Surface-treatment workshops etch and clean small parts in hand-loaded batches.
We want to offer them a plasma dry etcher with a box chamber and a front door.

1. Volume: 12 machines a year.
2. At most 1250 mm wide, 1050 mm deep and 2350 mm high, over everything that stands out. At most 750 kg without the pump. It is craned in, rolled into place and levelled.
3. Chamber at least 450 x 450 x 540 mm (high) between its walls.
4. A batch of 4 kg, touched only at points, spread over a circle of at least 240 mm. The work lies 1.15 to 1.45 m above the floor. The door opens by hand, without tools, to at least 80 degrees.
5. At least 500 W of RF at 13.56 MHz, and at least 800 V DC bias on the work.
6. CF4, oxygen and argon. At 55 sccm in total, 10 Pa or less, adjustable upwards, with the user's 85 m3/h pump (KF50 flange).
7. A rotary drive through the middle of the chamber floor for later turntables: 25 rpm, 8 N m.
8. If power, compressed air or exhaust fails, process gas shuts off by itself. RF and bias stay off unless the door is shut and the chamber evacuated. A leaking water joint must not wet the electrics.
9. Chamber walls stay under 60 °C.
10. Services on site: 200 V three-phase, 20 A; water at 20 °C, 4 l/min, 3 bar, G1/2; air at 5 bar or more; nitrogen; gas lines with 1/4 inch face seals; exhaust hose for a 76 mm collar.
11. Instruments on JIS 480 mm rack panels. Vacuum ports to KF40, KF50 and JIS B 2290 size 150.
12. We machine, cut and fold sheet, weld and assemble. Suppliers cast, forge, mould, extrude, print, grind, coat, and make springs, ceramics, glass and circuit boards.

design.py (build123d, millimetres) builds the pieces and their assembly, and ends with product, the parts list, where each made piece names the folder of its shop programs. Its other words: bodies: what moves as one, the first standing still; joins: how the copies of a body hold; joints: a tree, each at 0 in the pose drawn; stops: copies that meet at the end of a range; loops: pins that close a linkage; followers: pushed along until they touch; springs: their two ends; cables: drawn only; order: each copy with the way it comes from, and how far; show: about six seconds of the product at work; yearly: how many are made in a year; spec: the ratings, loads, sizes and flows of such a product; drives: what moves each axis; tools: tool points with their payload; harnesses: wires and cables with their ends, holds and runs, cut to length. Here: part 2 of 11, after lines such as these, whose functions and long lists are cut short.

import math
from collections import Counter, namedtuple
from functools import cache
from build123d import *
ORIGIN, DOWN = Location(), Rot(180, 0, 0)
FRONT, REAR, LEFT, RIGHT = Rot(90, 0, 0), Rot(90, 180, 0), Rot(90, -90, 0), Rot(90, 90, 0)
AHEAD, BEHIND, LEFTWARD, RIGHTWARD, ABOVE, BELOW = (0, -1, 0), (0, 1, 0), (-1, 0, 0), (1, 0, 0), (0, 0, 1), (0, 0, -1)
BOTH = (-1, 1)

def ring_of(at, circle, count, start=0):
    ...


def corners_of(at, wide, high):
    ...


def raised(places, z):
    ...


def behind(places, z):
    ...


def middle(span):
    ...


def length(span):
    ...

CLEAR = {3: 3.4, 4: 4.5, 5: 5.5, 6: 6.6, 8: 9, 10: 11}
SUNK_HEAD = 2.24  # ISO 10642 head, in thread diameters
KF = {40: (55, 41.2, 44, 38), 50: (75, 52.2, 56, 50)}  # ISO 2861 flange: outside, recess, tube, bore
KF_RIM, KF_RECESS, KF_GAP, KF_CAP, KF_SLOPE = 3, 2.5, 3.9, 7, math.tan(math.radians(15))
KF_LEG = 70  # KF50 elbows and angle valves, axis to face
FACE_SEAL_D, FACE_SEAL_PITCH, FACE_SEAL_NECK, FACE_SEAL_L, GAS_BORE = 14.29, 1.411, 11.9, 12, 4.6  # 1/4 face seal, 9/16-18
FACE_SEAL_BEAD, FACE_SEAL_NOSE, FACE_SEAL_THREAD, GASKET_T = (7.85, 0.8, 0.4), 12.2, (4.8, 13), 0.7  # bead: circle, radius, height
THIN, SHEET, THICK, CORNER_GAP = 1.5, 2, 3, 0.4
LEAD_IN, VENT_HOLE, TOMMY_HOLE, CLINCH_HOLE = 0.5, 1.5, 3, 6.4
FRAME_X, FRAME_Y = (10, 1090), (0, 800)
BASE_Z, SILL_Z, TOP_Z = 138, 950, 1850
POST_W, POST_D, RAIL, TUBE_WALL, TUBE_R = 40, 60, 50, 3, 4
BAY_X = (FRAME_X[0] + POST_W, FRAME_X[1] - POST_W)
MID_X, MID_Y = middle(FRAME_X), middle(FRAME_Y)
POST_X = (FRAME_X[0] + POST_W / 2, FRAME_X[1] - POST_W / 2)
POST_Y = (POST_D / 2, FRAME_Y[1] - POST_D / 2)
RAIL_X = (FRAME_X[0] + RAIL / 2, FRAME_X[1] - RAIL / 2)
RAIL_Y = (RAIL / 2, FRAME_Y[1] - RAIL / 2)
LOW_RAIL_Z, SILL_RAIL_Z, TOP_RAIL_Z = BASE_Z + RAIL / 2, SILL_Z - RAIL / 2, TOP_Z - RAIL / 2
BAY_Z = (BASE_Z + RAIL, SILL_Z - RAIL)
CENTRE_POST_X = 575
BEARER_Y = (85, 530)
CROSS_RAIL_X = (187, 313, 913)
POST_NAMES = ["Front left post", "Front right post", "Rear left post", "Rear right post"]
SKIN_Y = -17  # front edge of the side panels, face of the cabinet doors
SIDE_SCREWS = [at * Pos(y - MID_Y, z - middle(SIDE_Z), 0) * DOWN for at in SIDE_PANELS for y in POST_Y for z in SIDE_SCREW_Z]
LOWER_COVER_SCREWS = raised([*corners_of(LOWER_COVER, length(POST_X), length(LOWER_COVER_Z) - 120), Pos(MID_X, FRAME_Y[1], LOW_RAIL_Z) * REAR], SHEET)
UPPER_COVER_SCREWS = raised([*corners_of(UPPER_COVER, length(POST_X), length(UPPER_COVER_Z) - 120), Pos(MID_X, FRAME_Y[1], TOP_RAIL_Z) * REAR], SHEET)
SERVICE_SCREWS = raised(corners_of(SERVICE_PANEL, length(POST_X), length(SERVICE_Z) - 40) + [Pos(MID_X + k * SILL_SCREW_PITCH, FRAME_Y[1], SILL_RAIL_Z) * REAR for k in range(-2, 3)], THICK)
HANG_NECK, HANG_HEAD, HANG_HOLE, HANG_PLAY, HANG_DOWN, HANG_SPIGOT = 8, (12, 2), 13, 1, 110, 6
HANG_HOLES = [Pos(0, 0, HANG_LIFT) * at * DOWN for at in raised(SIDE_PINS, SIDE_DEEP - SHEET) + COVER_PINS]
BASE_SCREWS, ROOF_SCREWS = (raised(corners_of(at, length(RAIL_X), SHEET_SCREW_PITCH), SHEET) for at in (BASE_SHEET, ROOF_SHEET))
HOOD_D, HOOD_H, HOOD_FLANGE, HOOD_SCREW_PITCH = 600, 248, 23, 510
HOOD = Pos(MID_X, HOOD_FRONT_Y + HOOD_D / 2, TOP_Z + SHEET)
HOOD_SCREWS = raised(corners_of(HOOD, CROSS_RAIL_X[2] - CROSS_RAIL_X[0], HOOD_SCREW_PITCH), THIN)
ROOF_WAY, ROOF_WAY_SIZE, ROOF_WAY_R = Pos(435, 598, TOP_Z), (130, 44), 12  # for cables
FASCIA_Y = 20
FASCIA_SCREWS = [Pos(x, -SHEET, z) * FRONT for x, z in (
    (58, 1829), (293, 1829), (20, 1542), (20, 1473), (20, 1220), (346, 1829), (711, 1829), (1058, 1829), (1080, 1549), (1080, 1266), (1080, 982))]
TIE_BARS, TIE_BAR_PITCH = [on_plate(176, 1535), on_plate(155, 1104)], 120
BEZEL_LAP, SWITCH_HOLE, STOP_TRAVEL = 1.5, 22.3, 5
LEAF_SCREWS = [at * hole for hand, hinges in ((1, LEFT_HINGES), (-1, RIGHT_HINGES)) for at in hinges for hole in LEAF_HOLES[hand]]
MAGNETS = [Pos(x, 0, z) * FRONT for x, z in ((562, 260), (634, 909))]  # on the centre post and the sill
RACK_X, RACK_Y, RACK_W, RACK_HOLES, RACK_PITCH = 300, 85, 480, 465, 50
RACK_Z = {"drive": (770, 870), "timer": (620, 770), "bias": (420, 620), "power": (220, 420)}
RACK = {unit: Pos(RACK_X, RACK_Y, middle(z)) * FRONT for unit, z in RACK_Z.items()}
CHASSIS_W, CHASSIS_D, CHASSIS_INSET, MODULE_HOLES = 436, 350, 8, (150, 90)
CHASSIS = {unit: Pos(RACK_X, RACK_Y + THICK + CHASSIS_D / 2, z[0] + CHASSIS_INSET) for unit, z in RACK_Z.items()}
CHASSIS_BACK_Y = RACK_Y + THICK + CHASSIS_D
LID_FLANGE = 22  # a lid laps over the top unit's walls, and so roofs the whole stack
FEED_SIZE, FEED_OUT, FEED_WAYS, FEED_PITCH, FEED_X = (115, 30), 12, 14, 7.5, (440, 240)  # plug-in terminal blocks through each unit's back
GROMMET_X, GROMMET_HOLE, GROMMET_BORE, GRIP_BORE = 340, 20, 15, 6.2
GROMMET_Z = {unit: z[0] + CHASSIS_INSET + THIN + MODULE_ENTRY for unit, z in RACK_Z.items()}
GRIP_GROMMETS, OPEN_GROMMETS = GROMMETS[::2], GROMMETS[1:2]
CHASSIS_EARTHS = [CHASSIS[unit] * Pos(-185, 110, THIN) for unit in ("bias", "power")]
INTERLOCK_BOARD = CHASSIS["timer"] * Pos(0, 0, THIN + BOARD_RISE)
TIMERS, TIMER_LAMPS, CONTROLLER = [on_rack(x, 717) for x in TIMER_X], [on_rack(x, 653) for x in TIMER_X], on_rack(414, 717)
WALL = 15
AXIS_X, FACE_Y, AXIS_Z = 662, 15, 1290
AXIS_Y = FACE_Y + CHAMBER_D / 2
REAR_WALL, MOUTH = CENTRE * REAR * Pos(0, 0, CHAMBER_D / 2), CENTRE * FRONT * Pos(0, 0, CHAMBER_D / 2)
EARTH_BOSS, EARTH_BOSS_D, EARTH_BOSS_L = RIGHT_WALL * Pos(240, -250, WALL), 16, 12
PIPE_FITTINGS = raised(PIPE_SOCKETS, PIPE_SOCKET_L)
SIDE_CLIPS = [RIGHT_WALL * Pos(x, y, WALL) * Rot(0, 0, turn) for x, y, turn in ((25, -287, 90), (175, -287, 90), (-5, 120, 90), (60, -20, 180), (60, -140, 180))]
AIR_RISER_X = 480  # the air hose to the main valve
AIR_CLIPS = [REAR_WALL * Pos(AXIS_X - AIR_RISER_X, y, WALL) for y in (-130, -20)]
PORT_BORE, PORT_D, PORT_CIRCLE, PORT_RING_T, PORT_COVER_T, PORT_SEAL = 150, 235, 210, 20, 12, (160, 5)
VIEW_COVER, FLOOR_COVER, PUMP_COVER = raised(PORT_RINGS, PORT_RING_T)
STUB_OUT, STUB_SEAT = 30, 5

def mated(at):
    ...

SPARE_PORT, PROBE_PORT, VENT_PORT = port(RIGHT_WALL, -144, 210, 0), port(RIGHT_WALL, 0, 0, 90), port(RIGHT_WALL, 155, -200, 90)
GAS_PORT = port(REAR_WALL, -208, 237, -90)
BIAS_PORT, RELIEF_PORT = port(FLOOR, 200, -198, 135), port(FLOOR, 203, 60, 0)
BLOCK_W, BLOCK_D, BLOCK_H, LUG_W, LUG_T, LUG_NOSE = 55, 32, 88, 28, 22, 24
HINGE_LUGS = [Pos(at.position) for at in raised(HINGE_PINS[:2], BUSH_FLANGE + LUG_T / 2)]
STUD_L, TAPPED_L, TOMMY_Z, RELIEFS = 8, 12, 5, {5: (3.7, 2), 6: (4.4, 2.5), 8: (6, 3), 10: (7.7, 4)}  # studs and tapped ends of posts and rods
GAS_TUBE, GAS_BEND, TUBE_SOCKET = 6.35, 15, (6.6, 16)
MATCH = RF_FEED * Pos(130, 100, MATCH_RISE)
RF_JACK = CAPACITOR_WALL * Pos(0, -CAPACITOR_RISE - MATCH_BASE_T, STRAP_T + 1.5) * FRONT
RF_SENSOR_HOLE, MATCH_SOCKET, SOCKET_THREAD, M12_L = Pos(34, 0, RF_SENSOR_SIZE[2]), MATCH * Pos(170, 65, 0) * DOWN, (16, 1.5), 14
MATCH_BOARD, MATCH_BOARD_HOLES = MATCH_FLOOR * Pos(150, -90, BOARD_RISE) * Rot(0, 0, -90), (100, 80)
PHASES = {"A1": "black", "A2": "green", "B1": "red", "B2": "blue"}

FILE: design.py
MATCH_PLUGS = {  # place on the board, nets from pin 1
    "J1": ((30, -38), ("MOTOR_24V", "0V", "MATCH_AUTO", "MATCH_TUNED")),
    "J2": ((30, 39), [*(f"LOAD_{phase}" for phase in PHASES), "+5V", "LOAD_WIPER", "0V"]),
    "J3": ((0, 39), [*(f"TUNE_{phase}" for phase in PHASES), "+5V", "TUNE_WIPER", "0V"]),
    "J4": ((-48, 22), ("RF_VOLTS", "0V")),
    "J5": ((-48, -2), ("RF_AMPS", "0V"))}
SMA_TOP = 9.7
BOARD_HOLES = corners_of(INTERLOCK_BOARD, *MODULE_HOLES) + corners_of(MATCH_BOARD, *MATCH_BOARD_HOLES)
GENERATOR, GENERATOR_SIZE = HOOD * Pos(CROSS_RAIL_X[1] - MID_X, 0, 0), (212, 480, 133)
GENERATOR_SCREWS = raised(ring_of(GENERATOR, HOOD_SCREW_PITCH, 2, 90), SHEET)
GENERATOR_BACK = GENERATOR * Pos(0, GENERATOR_SIZE[1] / 2, 0) * REAR
GENERATOR_JACK, N_JACK_L, N_GRIP, N_PLUG_EXIT = GENERATOR_BACK * Pos(-70, 100, 0), 22, 7, Pos(30, 0, 14) * RIGHT
N_PLUGS = raised([GENERATOR_JACK * Rot(0, 0, 180), Pos(RF_JACK.position) * Rot(0, 0, 90) * DOWN], N_JACK_L)
STEPPER_W, STEPPER_L, STEPPER_HOLES, STEPPER_PILOT, STATOR_Z = 42.3, 40, 31, 22, (-31, -8)  # NEMA 17

# ---- Spindle: z = 0 is the underside of the floor cover
SPINDLE = FLOOR_COVER * Pos(0, 0, PORT_COVER_T) * DOWN
SPINDLE_D, SPINDLE_TOP, COLLAR_D, COLLAR_Z, NOSE_D, NOSE_H = 25, 141, 40, (83, 117), 40, 24
LIP_SEAL, LIP_SEAL_Z, BEARING, BEARING_Z = (35, 7), (-13, -20), (20, 42, 12), (-36, -72)
HOUSING_D, HOUSING_FLANGE_T, LANTERN_D, LANTERN_BORE, LANTERN_H, LANTERN_CIRCLE, DRIVE_PLATE_T, SPIGOT = 60, 16, 90, 58, 68, 76, 8, 2
CIRCLIP_GROOVE, COLLAR_FLAT, DOG_SLOT, LANTERN_WINDOW = (19, 1.3), (18, 1), (8, 6), (10, 44, 4.5)  # DIN 471 groove
DRIVE_SHAFT, SPINDLE_END, GEAR_MOTOR_CIRCLE, GEAR_MOTOR_PILOT = 12, -108, 44, 32
SPINDLE_SEAT, SPINDLE_STEP_Z = BEARING[0] + 0.01, BEARING_Z[1] - 6  # k5 for the 6004 bearings
LANTERN = SPINDLE * Pos(0, 0, BEARING_Z[1] - SPIGOT) * DOWN
LANTERN_WINDOW_AT = (13.5, 0, LANTERN_H - 30)  # in line with the coupling's clamp screws
GEAR_MOTOR = LANTERN * Pos(0, 0, LANTERN_H + DRIVE_PLATE_T) * DOWN
COLLAR_SCREW = SPINDLE * Pos(0, 0, middle(COLLAR_Z)) * FRONT * Pos(0, 0, SPINDLE_D / 2 + 7)

# ---- Main valve, throttle and pump line
VALVE_W, VALVE_TOP, VALVE_BORE, SEAT_Z, VALVE_LIFT = 80, 60, 68, -28, 23
POPPET_D, POPPET_T, STEM_D, SEAT_SEAL = 65, 8, 22, (52, 3)
POPPET_HUB, WELD_LIP = (56, 50, 6), 2  # the hub's diameter, spanner flats and height; on it the lip to which the bellows is welded
POPPET_TOP = POPPET_T + POPPET_HUB[2] + WELD_LIP
SEAT_RECESS, SEAT_WASHER, STEM_STUD = (58.2, 2.3), (48.4, 52.8, 2.2), (10, 15)
BONNET_T, BONNET_BORE, BONNET_HOLES, BONNET_SEAL, BELLOWS = 18, 32, 66, (70, 2.5), (48, 34)
BREATHER = (4, 1)  # a groove under the cylinder, through which the bellows breathes
BELLOWS_PLY, BELLOWS_FOLDS = 0.13, 40
VALVE_SPRING, VALVE_SPRING_L = (30.5, 3.5, 13), (134, VALVE_TOP + BONNET_T - SEAT_Z - POPPET_TOP)  # outside, wire, coils; free, fitted: 260 N shut, 400 N open
CYLINDER_W, CYLINDER_L, CYLINDER_BORE, CYLINDER_STROKE, CYLINDER_HOLES, ROD_D, ROD_OUT = 65.5, 70, 50, 25, 46.5, 16, 8  # ISO 21287
PISTON_Z, STEM_TOP = (18, 28), VALVE_TOP + BONNET_T - ROD_OUT - VALVE_LIFT  # the poppet seats before the stroke ends
EXHAUST_PORT = PUMP_COVER * Pos(0, 0, PORT_COVER_T + STUB_OUT)
VALVE = Pos((mated(EXHAUST_PORT) * Pos(0, 0, KF_LEG)).position)
VALVE_PORTS = [VALVE * side * Pos(0, 0, KF_LEG) for side in (FRONT, DOWN)]
POPPET, BONNET = VALVE * Pos(0, 0, SEAT_Z), VALVE * Pos(0, 0, VALVE_TOP)
CYLINDER = BONNET * Pos(0, 0, BONNET_T) * Rot(0, 0, 30)  # its flats and its fitting clear the bonnet's screws
CYLINDER_PORT, CYLINDER_REED = Pos(-CYLINDER_W / 2 - 16, 0, 8.2) * LEFT, Pos(0, CYLINDER_W / 2 + 2.5, 50)
SEAT_SCREW = POPPET * Pos(0, 0, SEAT_RECESS[1] - SEAT_WASHER[2]) * DOWN
THROTTLE_W, THROTTLE_H, VANE_D, VANE_SHAFT, VANE_SCREW_PITCH, SHAFT_SEAL = VALVE_W, 60, 49.6, 8, 24, (8, 2)
SHAFT_GLAND, VANE_BUSH, GLAND_COLLAR, SHAFT_END = (11.1, 3.7), (10, 8), (11, 1), -34  # diameter, length; the shaft's blind end
VANE_BUSH_BORE = VANE_SHAFT + 0.1  # it closes by 0.08 when the bush is pressed in
MOUNT_W, MOUNT_L, MOUNT_FLOOR, MOUNT_BORE, MOUNT_HOLE, MOUNT_WINDOW, MOUNT_HOLES, MOUNT_PLATE_T = 60, 46, 5, 52, VANE_SHAFT + 0.2, 25, 48, 4
THROTTLE = VALVE * Pos(0, 0, -KF_LEG - KF_GAP - STUB_OUT - THROTTLE_H / 2)
THROTTLE_PORTS = [THROTTLE * side * Pos(0, 0, THROTTLE_H / 2 + STUB_OUT) for side in (ORIGIN, DOWN)]
THROTTLE_MOUNT = THROTTLE * RIGHT * Pos(0, 0, THROTTLE_W / 2)
VANE_BUSHES = [THROTTLE * RIGHT * Pos(0, 0, x) for x in (SHAFT_END, THROTTLE_W / 2 - SHAFT_GLAND[1] - VANE_BUSH[1])]
THROTTLE_MOTOR = THROTTLE_MOUNT * Pos(0, 0, MOUNT_L + MOUNT_PLATE_T) * Rot(0, 180, 0)
VANE_SCREWS = raised(ring_of(THROTTLE, VANE_SCREW_PITCH, 2), SHEET / 2)
# A cross pin swings between two stops; the stepper finds its zero against the shut one
VANE_SWING, VANE_PIN, VANE_PIN_Z, STOP_PIN, STOP_PIN_R, STOP_PIN_SEAT = 90, (2, 20), MOUNT_FLOOR + 1.5, (3, 8), 13, MOUNT_FLOOR - 0.5
VANE_PIN_AT = THROTTLE_MOUNT * Pos(-VANE_SHAFT / 2, 0, VANE_PIN_Z) * RIGHT
STOP_PINS = [THROTTLE_MOUNT * Rot(0, 0, turn) * Pos(STOP_PIN_R, s * (VANE_PIN[0] + STOP_PIN[0] + 0.04) / 2, MOUNT_FLOOR) for s, turn in zip(BOTH, (0, VANE_SWING))]
HOSE_L, HOSE_CREST, HOSE_FOLDS, PUMP_PORT_L, BULKHEAD, BULKHEAD_CIRCLE = 250, 63, 21, 105, (110, 6), 95
HOSE_END = mated(THROTTLE_PORTS[1]) * Pos(0, 0, HOSE_L)
PUMP_ELBOW = Pos((mated(HOSE_END) * Pos(0, 0, KF_LEG)).position)
ELBOW_END = PUMP_ELBOW * REAR * Pos(0, 0, KF_LEG)
PUMP_PORT, PUMP_HUB_D = mated(ELBOW_END), 66
PUMP_STUBS = [PUMP_PORT * DOWN, PUMP_PORT * Pos(0, 0, PUMP_PORT_L)]
KF50_JOINTS = [SPARE_PORT, EXHAUST_PORT, VALVE_PORTS[1] * Rot(0, 0, 180), THROTTLE_PORTS[1] * Rot(0, 0, 180), HOSE_END * Rot(0, 0, 90), ELBOW_END]

# ---- Gas panel: three lines that run forward from the service panel, in a box that the works' exhaust keeps under suction
GAS_BOX_X, GAS_BOX_Y, GAS_BOX_H = (62, 392), (306, 799.5), 244  # the service panel is its back
GAS_PLATE_X, GAS_PLATE_Y, GAS_PLATE_T, GAS_AXIS = (66, 360), (312, 795), 4, 12.7
GAS_LINE_X, PURGE_X, GAS_OUT_X, MANIFOLD_Y = (110, 180, 250), 310, 352, 360
GAS_VALVE_L, MFC_L, UNION_L, GAS_INLET_L, GLAND_L, GAS_RISER_Y, GAS_BLOCK_W = 57, 124, 30, 115, 28, 690, 28.5  # a union's nut backs off 14, clear of the male end
# Each valve and flow controller stands on its own foot, which floats along the line in slots and is screwed down from above once the seals are tight
GAS_FOOT_W, GAS_FOOT_T, GAS_FOOT_SLOT, MFC_BODY_L = 58, 4, 9, 80
GAS_FOOT_HOLES = ring_of(ORIGIN, 46, 2, 90)
GAS_PLATE_TOP = SILL_Z + THIN + GAS_PLATE_T
GAS_Z = GAS_PLATE_TOP + GAS_FOOT_T + GAS_AXIS
GAS_PLATE = Pos(middle(GAS_PLATE_X), middle(GAS_PLATE_Y), SILL_Z + THIN)
GAS_PLATE_SCREWS = [Pos(x, y, GAS_PLATE_TOP) for x in (75, 290) for y in (BEARER_Y[1], RAIL_Y[1])]
GAS_LINES = [Pos(x, MANIFOLD_Y, GAS_Z) * REAR for x in GAS_LINE_X]
PURGE_LINE, GAS_OUTLET = (Pos(x, MANIFOLD_Y, GAS_Z) * REAR for x in (PURGE_X, GAS_OUT_X))
GAS_UNITS = (GAS_VALVE_L, MFC_L, GAS_VALVE_L)  # from the manifold back, with a union before and after each
GAS_UNIONS = [union for k in range(4) for union in raised(GAS_LINES, sum(GAS_UNITS[:k]) + k * UNION_L)]
OUTLET_VALVES, FLOW_CONTROLLERS, INLET_VALVES = (
    [Pos(x, MANIFOLD_Y + sum(GAS_UNITS[:k]) + (k + 1) * UNION_L + long / 2, GAS_Z - GAS_AXIS) * Rot(0, 0, -90) for x in GAS_LINE_X] for k, long in enumerate(GAS_UNITS))
GAS_VALVES = raised([*OUTLET_VALVES, *INLET_VALVES, Pos(PURGE_X - GAS_LINE_X[0], 0, 0) * OUTLET_VALVES[0]], THIN)
PURGE_ORIFICE, ORIFICE_L = PURGE_LINE * Pos(0, 0, UNION_L + GAS_VALVE_L), 30
ACTUATOR_TOP, AIR_FITTING_L = 72, 16
AIR_FITTINGS = raised(GAS_VALVES, ACTUATOR_TOP)
GAS_INLETS = raised(GAS_UNIONS[-3:], UNION_L)
NIPPLE_L, NIPPLE_D, NIPPLE_NECK, MANIFOLD_D, MANIFOLD_BORE, MANIFOLD_END, FEEDTHROUGH_L = 20, 10, 9.95, 24, 6, 20, 40
GAS_MANIFOLD = Pos(middle((GAS_LINE_X[0], GAS_OUT_X)), MANIFOLD_Y - NIPPLE_L, GAS_Z) * REAR
MANIFOLD_L, MANIFOLD_H = GAS_OUT_X - GAS_LINE_X[0] + 2 * MANIFOLD_END, 30
MANIFOLD_PLUG = GAS_MANIFOLD * Pos(MANIFOLD_L / 2, 0, -MANIFOLD_D / 2) * RIGHT
GAS_VALVE_FEET, MFC_FEET = ([Pos(s * x, s * 9) * DOWN for s in BOTH] for x in (9, 34.5))
MANIFOLD_FEET = [Pos(s * 75, -GAS_AXIS - GAS_FOOT_T, -MANIFOLD_D / 2) * FRONT for s in BOTH]
GAS_VALVE_SCREWS = raised([at * foot for at in GAS_VALVES for foot in GAS_VALVE_FEET], THIN + GAS_FOOT_T)
GAS_SCREWS = raised([at * foot for at in FLOW_CONTROLLERS for foot in MFC_FEET], GAS_FOOT_T) + raised([GAS_MANIFOLD * foot for foot in MANIFOLD_FEET], GAS_PLATE_T)
VALVE_FOOT_PLACES = raised(GAS_VALVES, -THIN)
GAS_FOOT_SCREWS = [at * hole for at in VALVE_FOOT_PLACES + FLOW_CONTROLLERS for hole in GAS_FOOT_HOLES]
GAS_GASKETS = [GAS_OUTLET, mated(GAS_PORT) * Pos(0, 0, FEEDTHROUGH_L)]
GAS_GLANDS = raised(GAS_GASKETS, GASKET_T)
GAS_LINE_END, GAS_RISER = (GAS_OUTLET.inverse() * GAS_GLANDS[1] * Pos(0, 0, GLAND_L)).position, GAS_RISER_Y - MANIFOLD_Y
GAS_LINE_CORNERS = [(0, 0, GASKET_T + GLAND_L), (0, 0, GAS_RISER), (0, GAS_LINE_END.Y, GAS_RISER), (GAS_LINE_END.X, GAS_LINE_END.Y, GAS_RISER), GAS_LINE_END]
GAS_BRACKETS = [REAR_WALL * Pos(x, GAS_PORT.position.Z - AXIS_Z, WALL) * Rot(0, 0, -90) for x in (230, -60)]
GAS_BRACKET_H, GAS_BRACKET_W, GAS_BRACKET_X, SADDLE_T = GAS_RISER_Y - GAS_BRACKETS[0].position.Y - GAS_TUBE / 2, 30, (-8, 25, 55), 1  # x: tip, web, end of the foot
GAS_BRACKET_HOLES, SADDLE_HOLE, SADDLES = ring_of(Pos(45, 0, THICK), 16, 2, 90), Pos(11, 0, SADDLE_T), raised(GAS_BRACKETS, GAS_BRACKET_H)
GAS_BRACKET_SCREWS = [at * hole for at in GAS_BRACKETS for hole in GAS_BRACKET_HOLES]
GAS_BOX = Pos(middle(GAS_BOX_X), middle(GAS_BOX_Y), SILL_Z)
GAS_LID = GAS_BOX * Pos(0, 0, GAS_BOX_H)
GAS_LID_SCREWS = [Pos(GAS_BOX_X[0] - THIN, y, GAS_LID.position.Z - LID_FLANGE / 2) * LEFT for y in (400, 680)]
GAS_BOX_INLETS = [Pos(x, GAS_BOX_Y[0], 1000) * FRONT for x in (120, 220)]
GAS_CABLE_HOLE, PILOT_HOSE_HOLE = Pos(GAS_BOX_X[0], 630, 1156) * LEFT, Pos(375, 737, SILL_Z + THIN)
EXHAUST_SWITCH, EXHAUST_CONTACT = Pos(GAS_BOX_X[0], 525, 1060) * LEFT, Pos(0, -30, 20) * FRONT
RELIEF_UNION = Pos(335, GAS_BOX_Y[0], 1010) * FRONT


# ---- Service panel
def on_service(x, z):
    return Pos(x, FRAME_Y[1] + THICK, z) * REAR


MAINS_GLAND, UNION_IN, UNION_OUT = on_service(110, 760), 18, 14
TUBE_UNIONS = [on_service(575, 800), on_service(790, 800), on_service(PURGE_X, GAS_Z)]  # air, nitrogen to vent, nitrogen to purge
PUMP_SOCKET, PUMP_SOCKET_SIZE, PUMP_SOCKET_DEEP = on_service(780, 730), (50, 50), 35
EXHAUST_COLLAR, COLLAR_TUBE, COLLAR_L = on_service(middle(GAS_BOX_X), 1110), (76, 1.5), 50
PILOT_VALVES, PILOT_HOLES, PILOT_PITCH = on_service(330, 790), 150, 16
PILOT_OUTLETS, PILOT_INLET = [Pos((k - 3.5) * PILOT_PITCH, 15, 60) for k in range(8)], Pos(-PILOT_HOLES / 2, 15, 36)
REGULATOR, REGULATOR_W, REGULATOR_HOLES, REGULATOR_PORTS = on_service(490, 800), 40, 54, [Pos(s * 32, 0, 45) for s in BOTH]  # ports: in, out
WATER_MANIFOLDS, WATER_BLOCK, WATER_HOLES, WATER_PITCH = [on_service(x, 790) for x in (900, 980)], (36, 130, 40), 110, 64
WATER_BORE = Pos(0, WATER_BLOCK[1] / 2, -WATER_BLOCK[2] / 2) * Rot(-90, 0, 0)
WATER_PORTS = behind([Pos(0, -s * WATER_PITCH / 2) for s in BOTH], WATER_BLOCK[2])
WATER_OUTLETS, FLOW_SWITCHES = ([at * mouth for mouth in WATER_PORTS] for at in raised(WATER_MANIFOLDS, -THICK))  # a switch in each loop's return
FLOW_SWITCH_L, FLOW_CONTACT = 55, Pos(-21, 0, 28) * LEFT
WATER_FITTINGS = WATER_OUTLETS + raised(FLOW_SWITCHES, FLOW_SWITCH_L) + PIPE_FITTINGS
WATER_SCREWS = [at * Pos(s * 11, s * WATER_HOLES / 2, 0) for at in WATER_MANIFOLDS for s in BOTH]
# Every hose joint in the cabinet stands over the manifold tray; a second tray lies under the door's hoses, above the electrical plate's devices; a wet switch in either shuts the supply valve
WATER_VALVE, CHECK_VALVE = raised(WATER_MANIFOLDS, -THICK)
WATER_VALVE_L, CHECK_VALVE_L, VALVE_COIL, VALVE_LEAD_HOLE = 70, 50, Pos(0, 58, 40) * Rot(-90, 0, 0), on_service(WATER_VALVE.position.X, 878)
MANIFOLD_TRAY_SIZE, SPLASH_WALL_H, DRIP_TRAY_SIZE, LEAK_SWITCH_SIZE = (155, 200, 22), 136, (418, 138, 20), (30, 12)
MANIFOLD_TRAY = Pos(937.5, FRAME_Y[1] - MANIFOLD_TRAY_SIZE[1] / 2, 696)
HOSE_D, AIR_HOSE_D, CLIP_HOLE, FITTING_L = 8, 4, Pos(13, 0, THICK), 22
HOSE_CLIPS = [*(lug * Pos(-17, 98) * side * Pos(0, 0, LUG_T / 2) for lug, side in zip(HINGE_LUGS, (DOWN, ORIGIN))),
              *(Pos(x, BEARER_Y[1] + RAIL / 2, SILL_RAIL_Z) * REAR for x in (970, 1010)), *SIDE_CLIPS]
SMALL_CLIPS = [*(Pos(x, BEARER_Y[1] + RAIL / 2, SILL_RAIL_Z) * REAR for x in (AIR_RISER_X, 860)), *AIR_CLIPS]
CLIP_SCREWS = [at * CLIP_HOLE for at in HOSE_CLIPS + SMALL_CLIPS]
PILOT_SCREWS = ring_of(PILOT_VALVES, PILOT_HOLES, 2) + ring_of(REGULATOR, REGULATOR_HOLES, 2)
PUMP_BULKHEAD, BULKHEAD_HOLE = on_service(AXIS_X, PUMP_PORT.position.Z), KF[50][0] + 3
BULKHEAD_SCREWS = raised(ring_of(PUMP_BULKHEAD, BULKHEAD_CIRCLE, 4, 45), BULKHEAD[1])
# The pump port is screwed through the panel to a channel that is welded under the rear sill: this takes the vacuum's 254 N and 34 N m
PORT_BRACKET_SIZE, PORT_BRACKET_T = (130, 200, 46), 4
PORT_BRACKET = Pos(AXIS_X, FRAME_Y[1], BAY_Z[1] - PORT_BRACKET_SIZE[1] / 2) * FRONT
PLUNGER_FREE, PLUNGER_PRESS, DOOR_BOSS_L = 21, 4, 15
CABINET_SWITCH = Pos(CENTRE_POST_X + RAIL / 2, SKIN_Y + THIN + DOOR_BOSS_L + PLUNGER_FREE - PLUNGER_PRESS, 840) * Rot(0, 90, 180)  # at the free edge of the right cabinet door
COVER_SWITCHES = [Pos(BAY_X[0], FRAME_Y[1] - PLUNGER_FREE + PLUNGER_PRESS, z) * Rot(0, 90, 0) for z in (500, 1300)] + [CABINET_SWITCH]
COVER_SWITCH_HOLES, COVER_PLUNGER = ring_of(Pos(0, 0, 30), 20, 2), Pos(0, 0, 12.5) * REAR
COVER_SWITCH_SCREWS = [at * hole for at in COVER_SWITCHES for hole in COVER_SWITCH_HOLES]
DOOR_BOSS = CABINET_SWITCH * COVER_PLUNGER * Pos(0, 0, PLUNGER_FREE - PLUNGER_PRESS + DOOR_BOSS_L) * DOWN

# ---- Electrical plate behind the right cabinet door
GEAR_PLATE_X, GEAR_PLATE_Y, GEAR_PLATE_Z, GEAR_PLATE_FOOT = (520, 1040), BEARER_Y[1] - RAIL / 2 - SHEET, (BAY_Z[0] + SHEET, 940), 42
GEAR_PLATE = Pos(middle(GEAR_PLATE_X), GEAR_PLATE_Y, GEAR_PLATE_Z[0]) * FRONT
GEAR_PLATE_SCREWS = [screw for at in (Pos(0, SILL_RAIL_Z - GEAR_PLATE_Z[0], 0), Pos(0, SHEET, -SHEET - RAIL / 2) * Rot(-90, 0, 0)) for screw in ring_of(GEAR_PLATE * at, 360, 2)]
DRIP_TRAY = Pos(799, GEAR_PLATE_Y - DRIP_TRAY_SIZE[1] / 2, 830)
DRIP_TRAY_SCREWS = ring_of(DRIP_TRAY * Pos(0, DRIP_TRAY_SIZE[1] / 2 - THIN, DRIP_TRAY_SIZE[2] + 10) * FRONT, 380, 2)
LEAK_SWITCHES = raised([DRIP_TRAY * Pos(180, 0), MANIFOLD_TRAY * Pos(50, -60)], THIN)
DIN_X, DIN_L, DIN_W, DIN_H, DIN_LIP = 795, 400, 35, 7.5, 5.5  # EN 60715 top-hat rail
DIN_Z, DUCT_Z, DUCT, DUCT_WALL, SLOT_PITCH, SLOT_W, SLOTS = (710, 520, 325), (805, 615, 425, 225), (40, 60), 1.5, 15, 10, 25
DIN_RAILS, DUCTS = ([Pos(DIN_X, GEAR_PLATE_Y, z) * FRONT for z in zs] for zs in (DIN_Z, DUCT_Z))
DIN_SCREWS = [screw for at in raised(DIN_RAILS + DUCTS, 1) for screw in ring_of(at, DIN_L - 50, 2)]
RAIL_DEVICES = {  # wide, high, deep, height of the nose, depth of the shoulders, terminals on a side
    "PLC": (110, 100, 75, 70, 55, 20), "PLC extension": (45, 100, 75, 70, 55, 12), "Control supply": (40, 125, 113, 110, 100, 4), "Motor supply": (60, 125, 113, 110, 100, 6),
    "Pump breaker": (45, 97, 92, 45, 70, 3), "Contactor": (45, 85, 97, 51, 67.9, 4), "Safety relay": (22.5, 100, 115, 80, 95, 6), "Throttle driver": (30, 100, 90, 70, 70, 6),
    "Terminal": (75, 48, 42, 34, 32, 20), "Fuse block": (75, 48, 55, 34, 32, 20), "End stop": (9.5, 46, 30, 20, 22, 0)}
RAIL_ROWS = [["End stop", *row, "End stop"] for row in (
    ["PLC", *3 * ["PLC extension"]], [*3 * ["Terminal"], "Safety relay", "Fuse block", "Throttle driver"], ["Terminal", "Pump breaker", *3 * ["Contactor"], "Control supply", "Motor supply"])]
RAIL_ENTRIES = (15, 44)  # its two rows of terminals, from its back
PLATE_EARTH, FRAME_EARTH, CHAMBER_EARTH = Pos(580, GEAR_PLATE_Y, middle(RACK_Z["power"])) * FRONT, Pos(BAY_X[1], POST_Y[1], 620) * LEFT, EARTH_BOSS * Pos(0, 0, EARTH_BOSS_L)
SERVICE_EARTH = Pos(1025, FRAME_Y[1], 710) * FRONT
POST_EARTHS, DOOR_EARTHS = [Pos(x, 12, 215) * side for x, side in zip(BAY_X, (RIGHT, LEFT))], [Pos(x - s * 10, SKIN_Y + THIN, 385) * REAR for x, s in zip(BAY_X, BOTH)]
EARTH_SCREWS, STUD_FLANGE = [*CHASSIS_EARTHS, PLATE_EARTH, FRAME_EARTH, CHAMBER_EARTH, SERVICE_EARTH, *POST_EARTHS], (6.5, 1)


def on_rail(name):
    """The rows begin at the ducts' first slot."""
    places = []
    for rail, row in zip(DIN_RAILS, RAIL_ROWS):
        widths = [RAIL_DEVICES[device][0] for device in row]
        places += [rail * Pos(sum(widths[:k]) + widths[k] / 2 - widths[0] - SLOTS * SLOT_PITCH / 2, 0, DIN_H - DIN_LIP) for k, device in enumerate(row) if device == name]
    return places


# ---- Cable ways: mains at the bottom and on the right, controls and signals on the left
Stop = namedtuple("Stop", "at along hold", defaults=(None, None))  # a corner; with `along`, a place where wires may branch off
TIE_MOUNT, TIE_RISE, BEND_ROOM = (28, 6), 17, 24.5  # wide, high; from the face to the middle of the bundle; from a corner or tie to the next branch
TIE_MOUNTS = []  # place, and the copy that it sticks on


def tied(host, side, *points):
    """Ties on a face of the host that looks to that side."""
    return [Stop(at, side, host) for at in points]


def cable_way(trunk, *points):
    """The stops from the root of a loom: along the trunk until it is abreast of the first point, then through the points."""
    marks, stops = [at if isinstance(at, Stop) else Stop(tuple(at)) for at in points], []
    if trunk:
        k = min(range(len(trunk)), key=lambda k: math.dist(trunk[k].at, marks[0].at))
        along = Vector(trunk[k].along or (0, 0, 0))
        foot = tuple(along * along.dot(Vector(marks[0].at) - Vector(trunk[k].at)) + trunk[k].at)
        fork = max(j for j in range(k) if trunk[j].along and math.dist(trunk[j].at, foot) > BEND_ROOM)
        stops = [*trunk[:fork + 1], *(stop for stop in trunk[fork:k] if not stop.along)] + [Stop(foot)] * (math.dist(foot, marks[0].at) > 1)
    for mark in marks:
        if stops:
            start, long = Vector(stops[-1].at), math.dist(stops[-1].at, mark.at)
            along = (Vector(mark.at) - start) / long
            first = -(start.dot(along) + BEND_ROOM) % SLOT_PITCH + BEND_ROOM
            stops += [Stop(tuple(start + along * (first + k * SLOT_PITCH)), tuple(along)) for k in range(math.ceil((long - first - BEND_ROOM) / SLOT_PITCH))]
        if mark.along:
            TIE_MOUNTS.append((Plane(Vector(mark.at) - Vector(mark.along) * TIE_RISE, along, mark.along).location, mark.hold))
            mark = mark._replace(hold=f"Tie mount-{len(TIE_MOUNTS)}")
        stops.append(mark._replace(along=tuple(along)) if mark.hold else mark)
    return stops


# Lanes: before the electrical plate, inside and on the middle side rails, along the posts, under the cross rails and under the roof
LOOM_Y, SPINE_X, SHARED_DUCT_Z = GEAR_PLATE_Y - TIE_RISE, (540, 572), [DUCT_Z[2] + s * 7 for s in BOTH]
INNER_X, POST_LANE_Y = (FRAME_X[0] + RAIL + TIE_RISE, FRAME_X[1] - RAIL - TIE_RISE), (POST_D + TIE_RISE, FRAME_Y[1] - POST_D - TIE_RISE)
BEARER_LANE_Y, BACK_LANE_Y = LOOM_Y + SHEET, GEAR_PLATE_Y + SHEET + TIE_RISE
BASE_LANE_Z, UNDER_SILL_Z, OVER_SILL_Z, UNDER_TOP_Z, UNDER_ROOF_Z = GEAR_PLATE_Z[0] + TIE_RISE, BAY_Z[1] - TIE_RISE, SILL_Z + TIE_RISE, TOP_Z - RAIL - TIE_RISE, TOP_Z - TIE_RISE
POST_TIE_Z, PANEL_LANE_Y, HOOD_LANE_X = (1050, 1400, 1700), 175, (390, 440, 480)


def unit_way(unit, host, front_y):
    """Inside a rack unit: from the right-hand block along the back, the left wall and the panel."""
    z, left, back = middle(RACK_Z[unit]), RACK_X - CHASSIS_W / 2 + THIN + TIE_RISE, CHASSIS_BACK_Y - 45
    return cable_way([], (FEED_X[0], back, z), (left, back, z), *tied(host, RIGHTWARD, (left, 300, z), (left, 240, z)), (left, front_y, z), (2 * RACK_X - left, front_y, z))


def gripped(k):
    """Into a rack unit through its strain-relief grommet."""
    return [Stop(tuple(GRIP_GROMMETS[k - 1].position), hold=f"Grip grommet-{k}"), (GRIP_GROMMETS[k - 1] * Pos(0, 0, -30)).position]


def up_post(k):
    return tied(f"{POST_NAMES[k]}-1", AHEAD if k > 1 else BEHIND, *((POST_X[k % 2], POST_LANE_Y[k // 2], z) for z in POST_TIE_Z)) + [(POST_X[k % 2], POST_LANE_Y[k // 2], UNDER_TOP_Z)]


def under_cross_rails(y, *numbers):
    return [stop for k in numbers for stop in tied(f"Cross rail-{k}", BELOW, (CROSS_RAIL_X[k - 1], y, UNDER_TOP_Z))]


def plate_way(k, top):
    """From the post along a control plate's tie bar, and up behind its units."""
    x, y, z = (TIE_BARS[k] * Pos(0, 0, -22)).position
    return cable_way(FRONT_WAY, (x - 85, POST_LANE_Y[0], z), (x - 40, y, z), Stop((x - 5, y, z), hold=f"Tie bar-{k + 1}"), (x + 55, y, z), (x + 55, PANEL_LANE_Y, z), (x + 55, PANEL_LANE_Y, top))


UNIT_WAYS = {unit: unit_way(unit, *more) for unit, more in zip(RACK, (("Drive chassis-1", 192), ("Timer chassis-1", 205), ("Tall chassis-1", 172), ("Tall chassis-2", 192)))}
MAINS_WAY = cable_way(
    [], (FEED_X[1], LOOM_Y, middle(RACK_Z["power"])), (SPINE_X[0], LOOM_Y, middle(RACK_Z["power"])), *tied("Electrical plate-1", AHEAD, (SPINE_X[0], LOOM_Y, 272)),
    (SPINE_X[0], LOOM_Y, DUCT_Z[3]), (INNER_X[1], LOOM_Y, DUCT_Z[3]), *tied("Electrical plate-1", AHEAD, (INNER_X[1], LOOM_Y, 300), (INNER_X[1], LOOM_Y, 560)),
    (INNER_X[1], LOOM_Y, 640), (POST_X[1], LOOM_Y, 680), (POST_X[1], POST_LANE_Y[1], 680), *tied("Rear right post-1", AHEAD, (POST_X[1], POST_LANE_Y[1], 790)),
    (POST_X[1], POST_LANE_Y[1], 840), (INNER_X[1], POST_LANE_Y[1], UNDER_SILL_Z), (INNER_X[1], POST_LANE_Y[1], OVER_SILL_Z), (POST_X[1], POST_LANE_Y[1], 1010), *up_post(3),
    *under_cross_rails(POST_LANE_Y[1], 3), (860, POST_LANE_Y[1], UNDER_TOP_Z), (810, POST_LANE_Y[1], UNDER_ROOF_Z), *tied("Roof sheet-1", BELOW, (540, POST_LANE_Y[1], UNDER_ROOF_Z)),
    (HOOD_LANE_X[1], POST_LANE_Y[1], UNDER_ROOF_Z), (HOOD_LANE_X[1], ROOF_WAY.position.Y, UNDER_ROOF_Z))
CONTACTOR_WAY = cable_way(MAINS_WAY, (DIN_X + DIN_L / 2, LOOM_Y, SHARED_DUCT_Z[0]), (SPINE_X[1], LOOM_Y, SHARED_DUCT_Z[0]))
FRONT_WAY = cable_way(
    [], (945, LOOM_Y, SHARED_DUCT_Z[1]), (SPINE_X[1], LOOM_Y, SHARED_DUCT_Z[1]), *tied("Electrical plate-1", AHEAD, (SPINE_X[1], LOOM_Y, 555), (SPINE_X[1], LOOM_Y, 735)),
    (SPINE_X[1], LOOM_Y, SILL_RAIL_Z), (500, BEARER_LANE_Y, SILL_RAIL_Z), *tied("Rear bearer-1", AHEAD, (450, BEARER_LANE_Y, SILL_RAIL_Z), (180, BEARER_LANE_Y, SILL_RAIL_Z)),
    (INNER_X[0], BEARER_LANE_Y, SILL_RAIL_Z), *tied("Middle side rail-1", RIGHTWARD, (INNER_X[0], 420, SILL_RAIL_Z), (INNER_X[0], 225, SILL_RAIL_Z)),
    (INNER_X[0], 180, SILL_RAIL_Z), (INNER_X[0], 130, OVER_SILL_Z), (POST_X[0], POST_LANE_Y[0], 990), *up_post(0), *under_cross_rails(POST_LANE_Y[0], 1, 2),
    (390, POST_LANE_Y[0], UNDER_TOP_Z), (440, POST_LANE_Y[0], UNDER_ROOF_Z), *tied("Roof sheet-1", BELOW, (555, POST_LANE_Y[0], UNDER_ROOF_Z), (735, POST_LANE_Y[0], UNDER_ROOF_Z)),
    (860, POST_LANE_Y[0], UNDER_ROOF_Z))
TERMINAL_WAY = cable_way(FRONT_WAY, (DIN_X - DIN_L / 2, LOOM_Y, DUCT_Z[1]), (INNER_X[1], LOOM_Y, DUCT_Z[1]))
RIGHT_WAY = cable_way(
    FRONT_WAY, (DIN_X - DIN_L / 2, LOOM_Y, DUCT_Z[0]), (INNER_X[1], LOOM_Y, DUCT_Z[0]), (INNER_X[1], LOOM_Y, SILL_RAIL_Z), *tied("Middle side rail-2", LEFTWARD, (INNER_X[1], 435, SILL_RAIL_Z)),
    (INNER_X[1], 340, SILL_RAIL_Z), (INNER_X[1], 340, OVER_SILL_Z), (POST_X[1], 340, 1010), (POST_X[1], 340, 1330))
LOW_WAY = cable_way(FRONT_WAY, (INNER_X[0], 345, UNDER_SILL_Z), (POST_X[0], 400, UNDER_SILL_Z), *tied("Middle side rail-1", BELOW, (POST_X[0], 600, UNDER_SILL_Z)),
                    (POST_X[0], POST_LANE_Y[1], UNDER_SILL_Z), *tied("Rear left post-1", AHEAD, (POST_X[0], POST_LANE_Y[1], 630)), (POST_X[0], POST_LANE_Y[1], 560))
REAR_WAY = cable_way(
    FRONT_WAY, (INNER_X[0], 255, 975), (POST_X[0], 295, OVER_SILL_Z), *tied("Middle side rail-1", ABOVE, (POST_X[0], 405, OVER_SILL_Z), (POST_X[0], 645, OVER_SILL_Z)),
    (POST_X[0], POST_LANE_Y[1], OVER_SILL_Z), *up_post(2), *under_cross_rails(POST_LANE_Y[1], 1, 2), (532, POST_LANE_Y[1], UNDER_TOP_Z), (532, 750, 1720), (532, 750, 1420))
GAS_WAY = cable_way(REAR_WAY, *((x, *tuple(GAS_CABLE_HOLE.position)[1:]) for x in (POST_X[0], 300)))

WATER_WAY = cable_way(RIGHT_WAY, (RAIL_X[1], LOOM_Y, UNDER_SILL_Z), *tied("Middle side rail-2", BELOW, (RAIL_X[1], 600, UNDER_SILL_Z)),
                      (RAIL_X[1], 650, UNDER_SILL_Z), (1040, 675, UNDER_SILL_Z), (1040, 675, 720))
CABINET_LANE_X, CABINET_LANE_Y = CABINET_SWITCH.position.X + 15, BEARER_Y[0] + RAIL / 2 + TIE_RISE
CABINET_WAY = cable_way(
    RIGHT_WAY, (INNER_X[1], 300, SILL_RAIL_Z), *tied("Middle side rail-2", LEFTWARD, (INNER_X[1], 210, SILL_RAIL_Z)), (INNER_X[1], CABINET_LANE_Y, SILL_RAIL_Z),
    *tied("Front bearer-1", BEHIND, (945, CABINET_LANE_Y, SILL_RAIL_Z), (690, CABINET_LANE_Y, SILL_RAIL_Z)), (CABINET_LANE_X, CABINET_LANE_Y, SILL_RAIL_Z), (CABINET_LANE_X, CABINET_LANE_Y, 800))
MATCH_LANE_Y, MATCH_LANE_Z = MATCH_SOCKET.position.Y + 50, MATCH.position.Z - TIE_RISE  # under the base, so that nothing is tied to the cover
MATCH_WAY = cable_way(REAR_WAY, (532, 690, 1690), (590, MATCH_LANE_Y, MATCH_LANE_Z), *tied("Match base-1", BELOW, (630, MATCH_LANE_Y, MATCH_LANE_Z), (760, MATCH_LANE_Y, MATCH_LANE_Z)),
                      (MATCH_SOCKET.position.X, MATCH_LANE_Y, MATCH_LANE_Z), (MATCH_SOCKET.position.X, MATCH_LANE_Y, 1610))
HOOD_WAY = cable_way(REAR_WAY, (HOOD_LANE_X[0], ROOF_WAY.position.Y, UNDER_TOP_Z), (HOOD_LANE_X[0], ROOF_WAY.position.Y + 10, 1875), (230, ROOF_WAY.position.Y + 10, 1875))
SCREEN_WAY, SWITCH_WAY = plate_way(0, 1760), plate_way(1, 1390)
PROBE_LANE_Z = CHASSIS["timer"].position.Z + THIN + TIE_RISE
PROBE_WAY = cable_way(
    FRONT_WAY, (GROMMET_X, LOOM_Y, GROMMET_Z["timer"]), (GROMMET_X, 395, GROMMET_Z["timer"]), (CONTROLLER.position.X, 355, PROBE_LANE_Z),
    *tied("Timer chassis-1", ABOVE, (CONTROLLER.position.X, 310, PROBE_LANE_Z)), (CONTROLLER.position.X, 265, PROBE_LANE_Z))
CORD_D, CORD_Y, CORD_WAYS = 14, 715, 5
CORD_WAY = cable_way(
    [], raised([MAINS_GLAND], 35)[0].position, Stop(tuple(raised([MAINS_GLAND], 16)[0].position), hold="Cable gland-1"), (MAINS_GLAND.position.X, CORD_Y, MAINS_GLAND.position.Z),
    (MAINS_GLAND.position.X, CORD_Y, BASE_LANE_Z), *tied("Base sheet-1", ABOVE, (MAINS_GLAND.position.X, 645, BASE_LANE_Z)), (MAINS_GLAND.position.X, 590, BASE_LANE_Z), (200, 540, 315))
BIAS_WAY = cable_way(
    [], (750, BIAS_PORT.position.Y, 868), (705, LOOM_Y, 870), *tied("Electrical plate-1", AHEAD, (675, LOOM_Y, 870)), (645, LOOM_Y, 870), (590, 455, 870), (495, 455, 870), (495, BACK_LANE_Y, 870),
    (495, BACK_LANE_Y, 790), (SPINE_X[0], BACK_LANE_Y, 730), *tied("Electrical plate-1", BEHIND, (SPINE_X[0], BACK_LANE_Y, 690), (SPINE_X[0], BACK_LANE_Y, 510)),
    (SPINE_X[0], BACK_LANE_Y, GROMMET_Z["bias"]), (GROMMET_X, BACK_LANE_Y, GROMMET_Z["bias"]), *gripped(2))
SPINDLE_WAY = cable_way([], (SPINE_X[1], AXIS_Y, 630), (SPINE_X[0], 400, 720), (SPINE_X[0], LOOM_Y, 720), *tied("Electrical plate-1", AHEAD, (SPINE_X[0], LOOM_Y, 760)),
                        (SPINE_X[0], LOOM_Y, GROMMET_Z["drive"]), (GROMMET_X, LOOM_Y, GROMMET_Z["drive"]), *gripped(1))
THROTTLE_CLIP = tuple(raised(SMALL_CLIPS, AIR_HOSE_D / 2 + THIN)[1].position)
THROTTLE_WAY = cable_way(
    [], (787, 666, 1060), (*THROTTLE_CLIP[:2], 970), Stop(THROTTLE_CLIP, hold="Small clip-2"), (*THROTTLE_CLIP[:2], 870), (THROTTLE_CLIP[0], BACK_LANE_Y, 800),
    *tied("Electrical plate-1", BEHIND, (THROTTLE_CLIP[0], BACK_LANE_Y, 660), (THROTTLE_CLIP[0], BACK_LANE_Y, 470)), (THROTTLE_CLIP[0], BACK_LANE_Y, DUCT_Z[2]),
    *tied("Electrical plate-1", BEHIND, (1010, BACK_LANE_Y, DUCT_Z[2])), (1055, BACK_LANE_Y, DUCT_Z[2]), (1055, 460, DUCT_Z[2]), (900, 460, DUCT_Z[2]))
PUMP_LANE = (630, MANIFOLD_TRAY.position.Z - TIE_RISE)
PUMP_WAY = cable_way(MAINS_WAY, (1020, *PUMP_LANE), *tied("Manifold tray-1", BELOW, (900, *PUMP_LANE)), (PUMP_SOCKET.position.X, *PUMP_LANE))
HOSE_TIES = {
    "air riser": (Pos(PILOT_HOSE_HOLE.position.X, FRAME_Y[1] - RAIL, SILL_RAIL_Z - 8) * FRONT * Rot(0, 0, 90), "Rear sill-1"),
    "air rear": (Pos(GAS_BOX_X[1] - THIN, PILOT_HOSE_HOLE.position.Y, 1010) * LEFT * Rot(0, 0, 90), "Gas box-1"), "air front": (Pos(GAS_BOX_X[1] - THIN, 540, 1090) * LEFT, "Gas box-1"),
    "relief": (Pos(500, BEARER_Y[0] + RAIL / 2, SILL_RAIL_Z) * REAR, "Front bearer-1"),
    "vent sill": (Pos(850, FRAME_Y[1] - RAIL, SILL_RAIL_Z) * FRONT, "Rear sill-1"), "vent rail": (Pos(RAIL_X[1], 570, SILL_Z) * Rot(0, 0, 90), "Middle side rail-2")}
TIE_MOUNTS += HOSE_TIES.values()

# Screws that are tapped into the frame's tubes, and the holes for the hanging pins: places, diameter, length
FRAME_TAPS = [(SIDE_SCREWS, 5, 25), (LEAF_SCREWS + CLIP_SCREWS, 4, 10), (MAGNETS, 4, 8), (COVER_SWITCH_SCREWS, 4, 35), (GENERATOR_SCREWS, 5, 12), ([FRAME_EARTH, *POST_EARTHS], 5, 10),
              (FASCIA_SCREWS + LOWER_COVER_SCREWS + UPPER_COVER_SCREWS + SERVICE_SCREWS + BASE_SCREWS + ROOF_SCREWS + HOOD_SCREWS + GAS_PLATE_SCREWS + GEAR_PLATE_SCREWS, 5, 12),
              (HANG_HOLES, HANG_HOLE, 2 * TUBE_WALL)]


# ======== Features, for use inside BuildPart ========
CUT = Mode.SUBTRACT
STANDING, HANGING = (Align.CENTER, Align.CENTER, Align.MIN), (Align.CENTER, Align.CENTER, Align.MAX)


def about(size):
    return (-size / 2, size / 2)


def block(xs, ys, zs, at=ORIGIN, mode=Mode.ADD):
    with Locations(at * Pos(middle(xs), middle(ys), middle(zs))):
        Box(abs(length(xs)), abs(length(ys)), abs(length(zs)), mode=mode)


def slab(wide, high, zs, radius=0, at=ORIGIN, mode=Mode.ADD):
    with BuildSketch(Plane(at).offset(zs[0]), mode=Mode.PRIVATE) as outline:
        RectangleRounded(wide, high, radius) if radius else Rectangle(wide, high)
    extrude(outline.sketch, length(zs), mode=mode)


def disc(d, zs, at=ORIGIN, mode=Mode.ADD):
    with Locations(at * Pos(0, 0, middle(zs))):
        Cylinder(d / 2, abs(length(zs)), mode=mode)


def hexagon(flats, zs, at=ORIGIN, mode=Mode.ADD):
    with BuildSketch(Plane(at).offset(zs[0]), mode=Mode.PRIVATE) as outline:
        RegularPolygon(flats / 2, 6, major_radius=False)
    extrude(outline.sketch, length(zs), mode=mode)


def turned(*profile, at=ORIGIN, mode=Mode.ADD):
    """Revolves an outline of (diameter, z) about z."""
    with BuildSketch(Plane(at * FRONT), mode=Mode.PRIVATE) as section:
        with BuildLine():
            Polyline(*[(d / 2, z) for d, z in profile], close=True)
        make_face()
    revolve(section.sketch, Axis(at.position, Plane(at).z_dir), mode=mode)


def drill(places, d, depth):
    """Holes from each place down its own z axis."""
    with Locations(*places):
        Cylinder(d / 2, depth, align=HANGING, mode=CUT)


def countersink(places, thread, depth):
    drill(places, CLEAR[thread], depth)
    with Locations(*places):
        Cone(thread / 2, SUNK_HEAD * thread / 2, (SUNK_HEAD - 1) * thread / 2, align=HANGING, mode=CUT)


def groove_of(seal):
    """Inside, outside and depth of a face groove that squeezes the O-ring (bore, cord) by 23%."""
    bore, cord = seal
    return bore, bore + round(2.6 * cord, 1), round(0.77 * cord, 1)


def seal_groove(seal, at=ORIGIN):
    bore, outside, deep = groove_of(seal)
    turned((bore, 0), (bore, -deep), (outside, -deep), (outside, 0), at=at, mode=CUT)


def in_groove(seal, at):
    return at * Pos(0, 0, seal[1] / 2 - groove_of(seal)[2])


def kf_flange(size, long, at=ORIGIN, bore=None, tube=None):
    """A KF flange whose face lies on z = 0, with its tube running up z."""
    outside, recess = KF[size][:2]
    tube, bore = tube or KF[size][2], KF[size][3] if bore is None else bore
    turned((recess, 0), (outside, 0), (outside, KF_RIM), (tube, KF_RIM + KF_SLOPE * (outside - tube) / 2), (tube, long), (bore, long), (bore, KF_RECESS), (recess, KF_RECESS), at=at)


def face_seal_bead(at=ORIGIN):
    circle, radius, _ = FACE_SEAL_BEAD
    with Locations(at * Pos(0, 0, radius)):
        Torus(circle / 2, radius)


def face_seal_end(long, at=ORIGIN, neck=FACE_SEAL_NECK):
    """A male face seal whose bead touches z = 0, with its nose, thread and neck running up z."""
    face, (start, end) = FACE_SEAL_BEAD[2], FACE_SEAL_THREAD
    turned((GAS_BORE, face), (FACE_SEAL_NOSE, face), (FACE_SEAL_NOSE, start - 1), (FACE_SEAL_D, start), (FACE_SEAL_D, end), (neck, end), (neck, long), (GAS_BORE, long), at=at)
    face_seal_bead(at)


def threaded_stud(at=ORIGIN, d=5, long=STUD_L):
    """Runs down z from its shoulder, with a DIN 76 relief and a chamfer."""
    root, relief = RELIEFS[d]
    turned((0, -long), (root, -long), (d, (d - root) / 2 - long), (d, -relief), (root, -relief), (root, 0), (0, 0), at=at)


def cross_hole(d, z, across, at=ORIGIN):
    disc(d, about(across), at * Pos(0, 0, z) * FRONT, CUT)


def stud_vent(across, at=ORIGIN):
    """The tapped hole under a stud is pumped through the stud and a hole for a tommy bar."""
    disc(VENT_HOLE, (-STUD_L, TOMMY_Z), at, CUT)
    cross_hole(TOMMY_HOLE, TOMMY_Z, across, at)


def folded(line, t, zs, at=ORIGIN):
    """Sheet of thickness t to the left of a line with square corners, bent to an inside radius of t."""
    points = [Vector(p) for p in line]
    ways = [(b - a).normalized() for a, b in zip(points, points[1:])]
    lefts = [Vector(-way.Y, way.X) * t for way in ways]
    others = [p + a + b for p, a, b in zip(points, [Vector(), *lefts], [*lefts, Vector()])]
    with BuildSketch(Plane(at).offset(zs[0]), mode=Mode.PRIVATE) as section:
        Polygon(*points, *others[::-1], align=None)
        for k in range(1, len(ways)):
            inner, outer = (others[k], points[k]) if ways[k - 1].cross(ways[k]).Z > 0 else (points[k], others[k])
            fillet(section.vertices().sort_by_distance(inner)[0], t)
            fillet(section.vertices().sort_by_distance(outer)[0], 2 * t)
    extrude(section.sketch, length(zs), dir=Plane(at).z_dir)


def pan(wide, high, deep, t, sides="NSEW"):
    """Sheet on z = 0 with flanges folded up on the sides named; wide and high are outside sizes. East and west lap the corners."""
    def spans(inset):
        return (-wide / 2 + inset * ("W" in sides), wide / 2 - inset * ("E" in sides)), (-high / 2 + inset * ("S" in sides), high / 2 - inset * ("N" in sides))

    xs, ys = spans(2 * t)
    block(xs, ys, (0, t))
    flanges = {"E": (wide, FRONT, (-ys[1], -ys[0])), "W": (wide, REAR, ys), "N": (high, RIGHT, xs), "S": (high, LEFT, (-xs[1], -xs[0]))}
    for side in sides:
        size, view, span = flanges[side]
        folded([(size / 2 - 3 * t, 0), (size / 2, 0), (size / 2, deep)], t, span, view)
        wall = [(1 if side in "NE" else -1) * (size / 2 - inset) for inset in (0, t)]
        block(*((wall, about(high)) if side in "EW" else (spans(t + CORNER_GAP)[0], wall)), (2 * t, deep))


def bent_tube(points, d, bore, radius):
    with BuildLine(mode=Mode.PRIVATE) as path:
        FilletPolyline(*points, radius=radius)
    with BuildSketch(Plane(points[0], z_dir=Vector(points[1]) - Vector(points[0])), mode=Mode.PRIVATE) as section:
        Circle(d / 2)
        if bore:
            Circle(bore / 2, mode=CUT)
    sweep(section.sketch, path.wire())


def window(at, outline):
    """Cuts the machine's (xs, zs) from front to back through the piece that stands at `at`."""
    block(outline[0], about(4 * FASCIA_Y), outline[1], at.inverse(), CUT)


def cut_outs(places, size):
    with Locations(*places):
        Box(size[0] - 2 * BEZEL_LAP, size[1] - 2 * BEZEL_LAP, THICK, align=HANGING, mode=CUT)


def panel_case(size, rise, deep, panel):
    """A unit's bezel on z = 0, its case behind, and the catches that spring out behind the panel."""
    wide, high = (s - 2 * BEZEL_LAP - 0.2 for s in size)
    slab(*size, (0, rise), 1.5)
    slab(wide, high, (-deep, 0))
    with BuildSketch(Plane.YZ, mode=Mode.PRIVATE) as catches:
        Polygon((-high / 2, -panel - 5), (high / 2, -panel - 5), (high / 2 + 0.6, -panel), (-high / 2 - 0.6, -panel), align=None)
    extrude(catches.sketch, wide / 4, both=True)
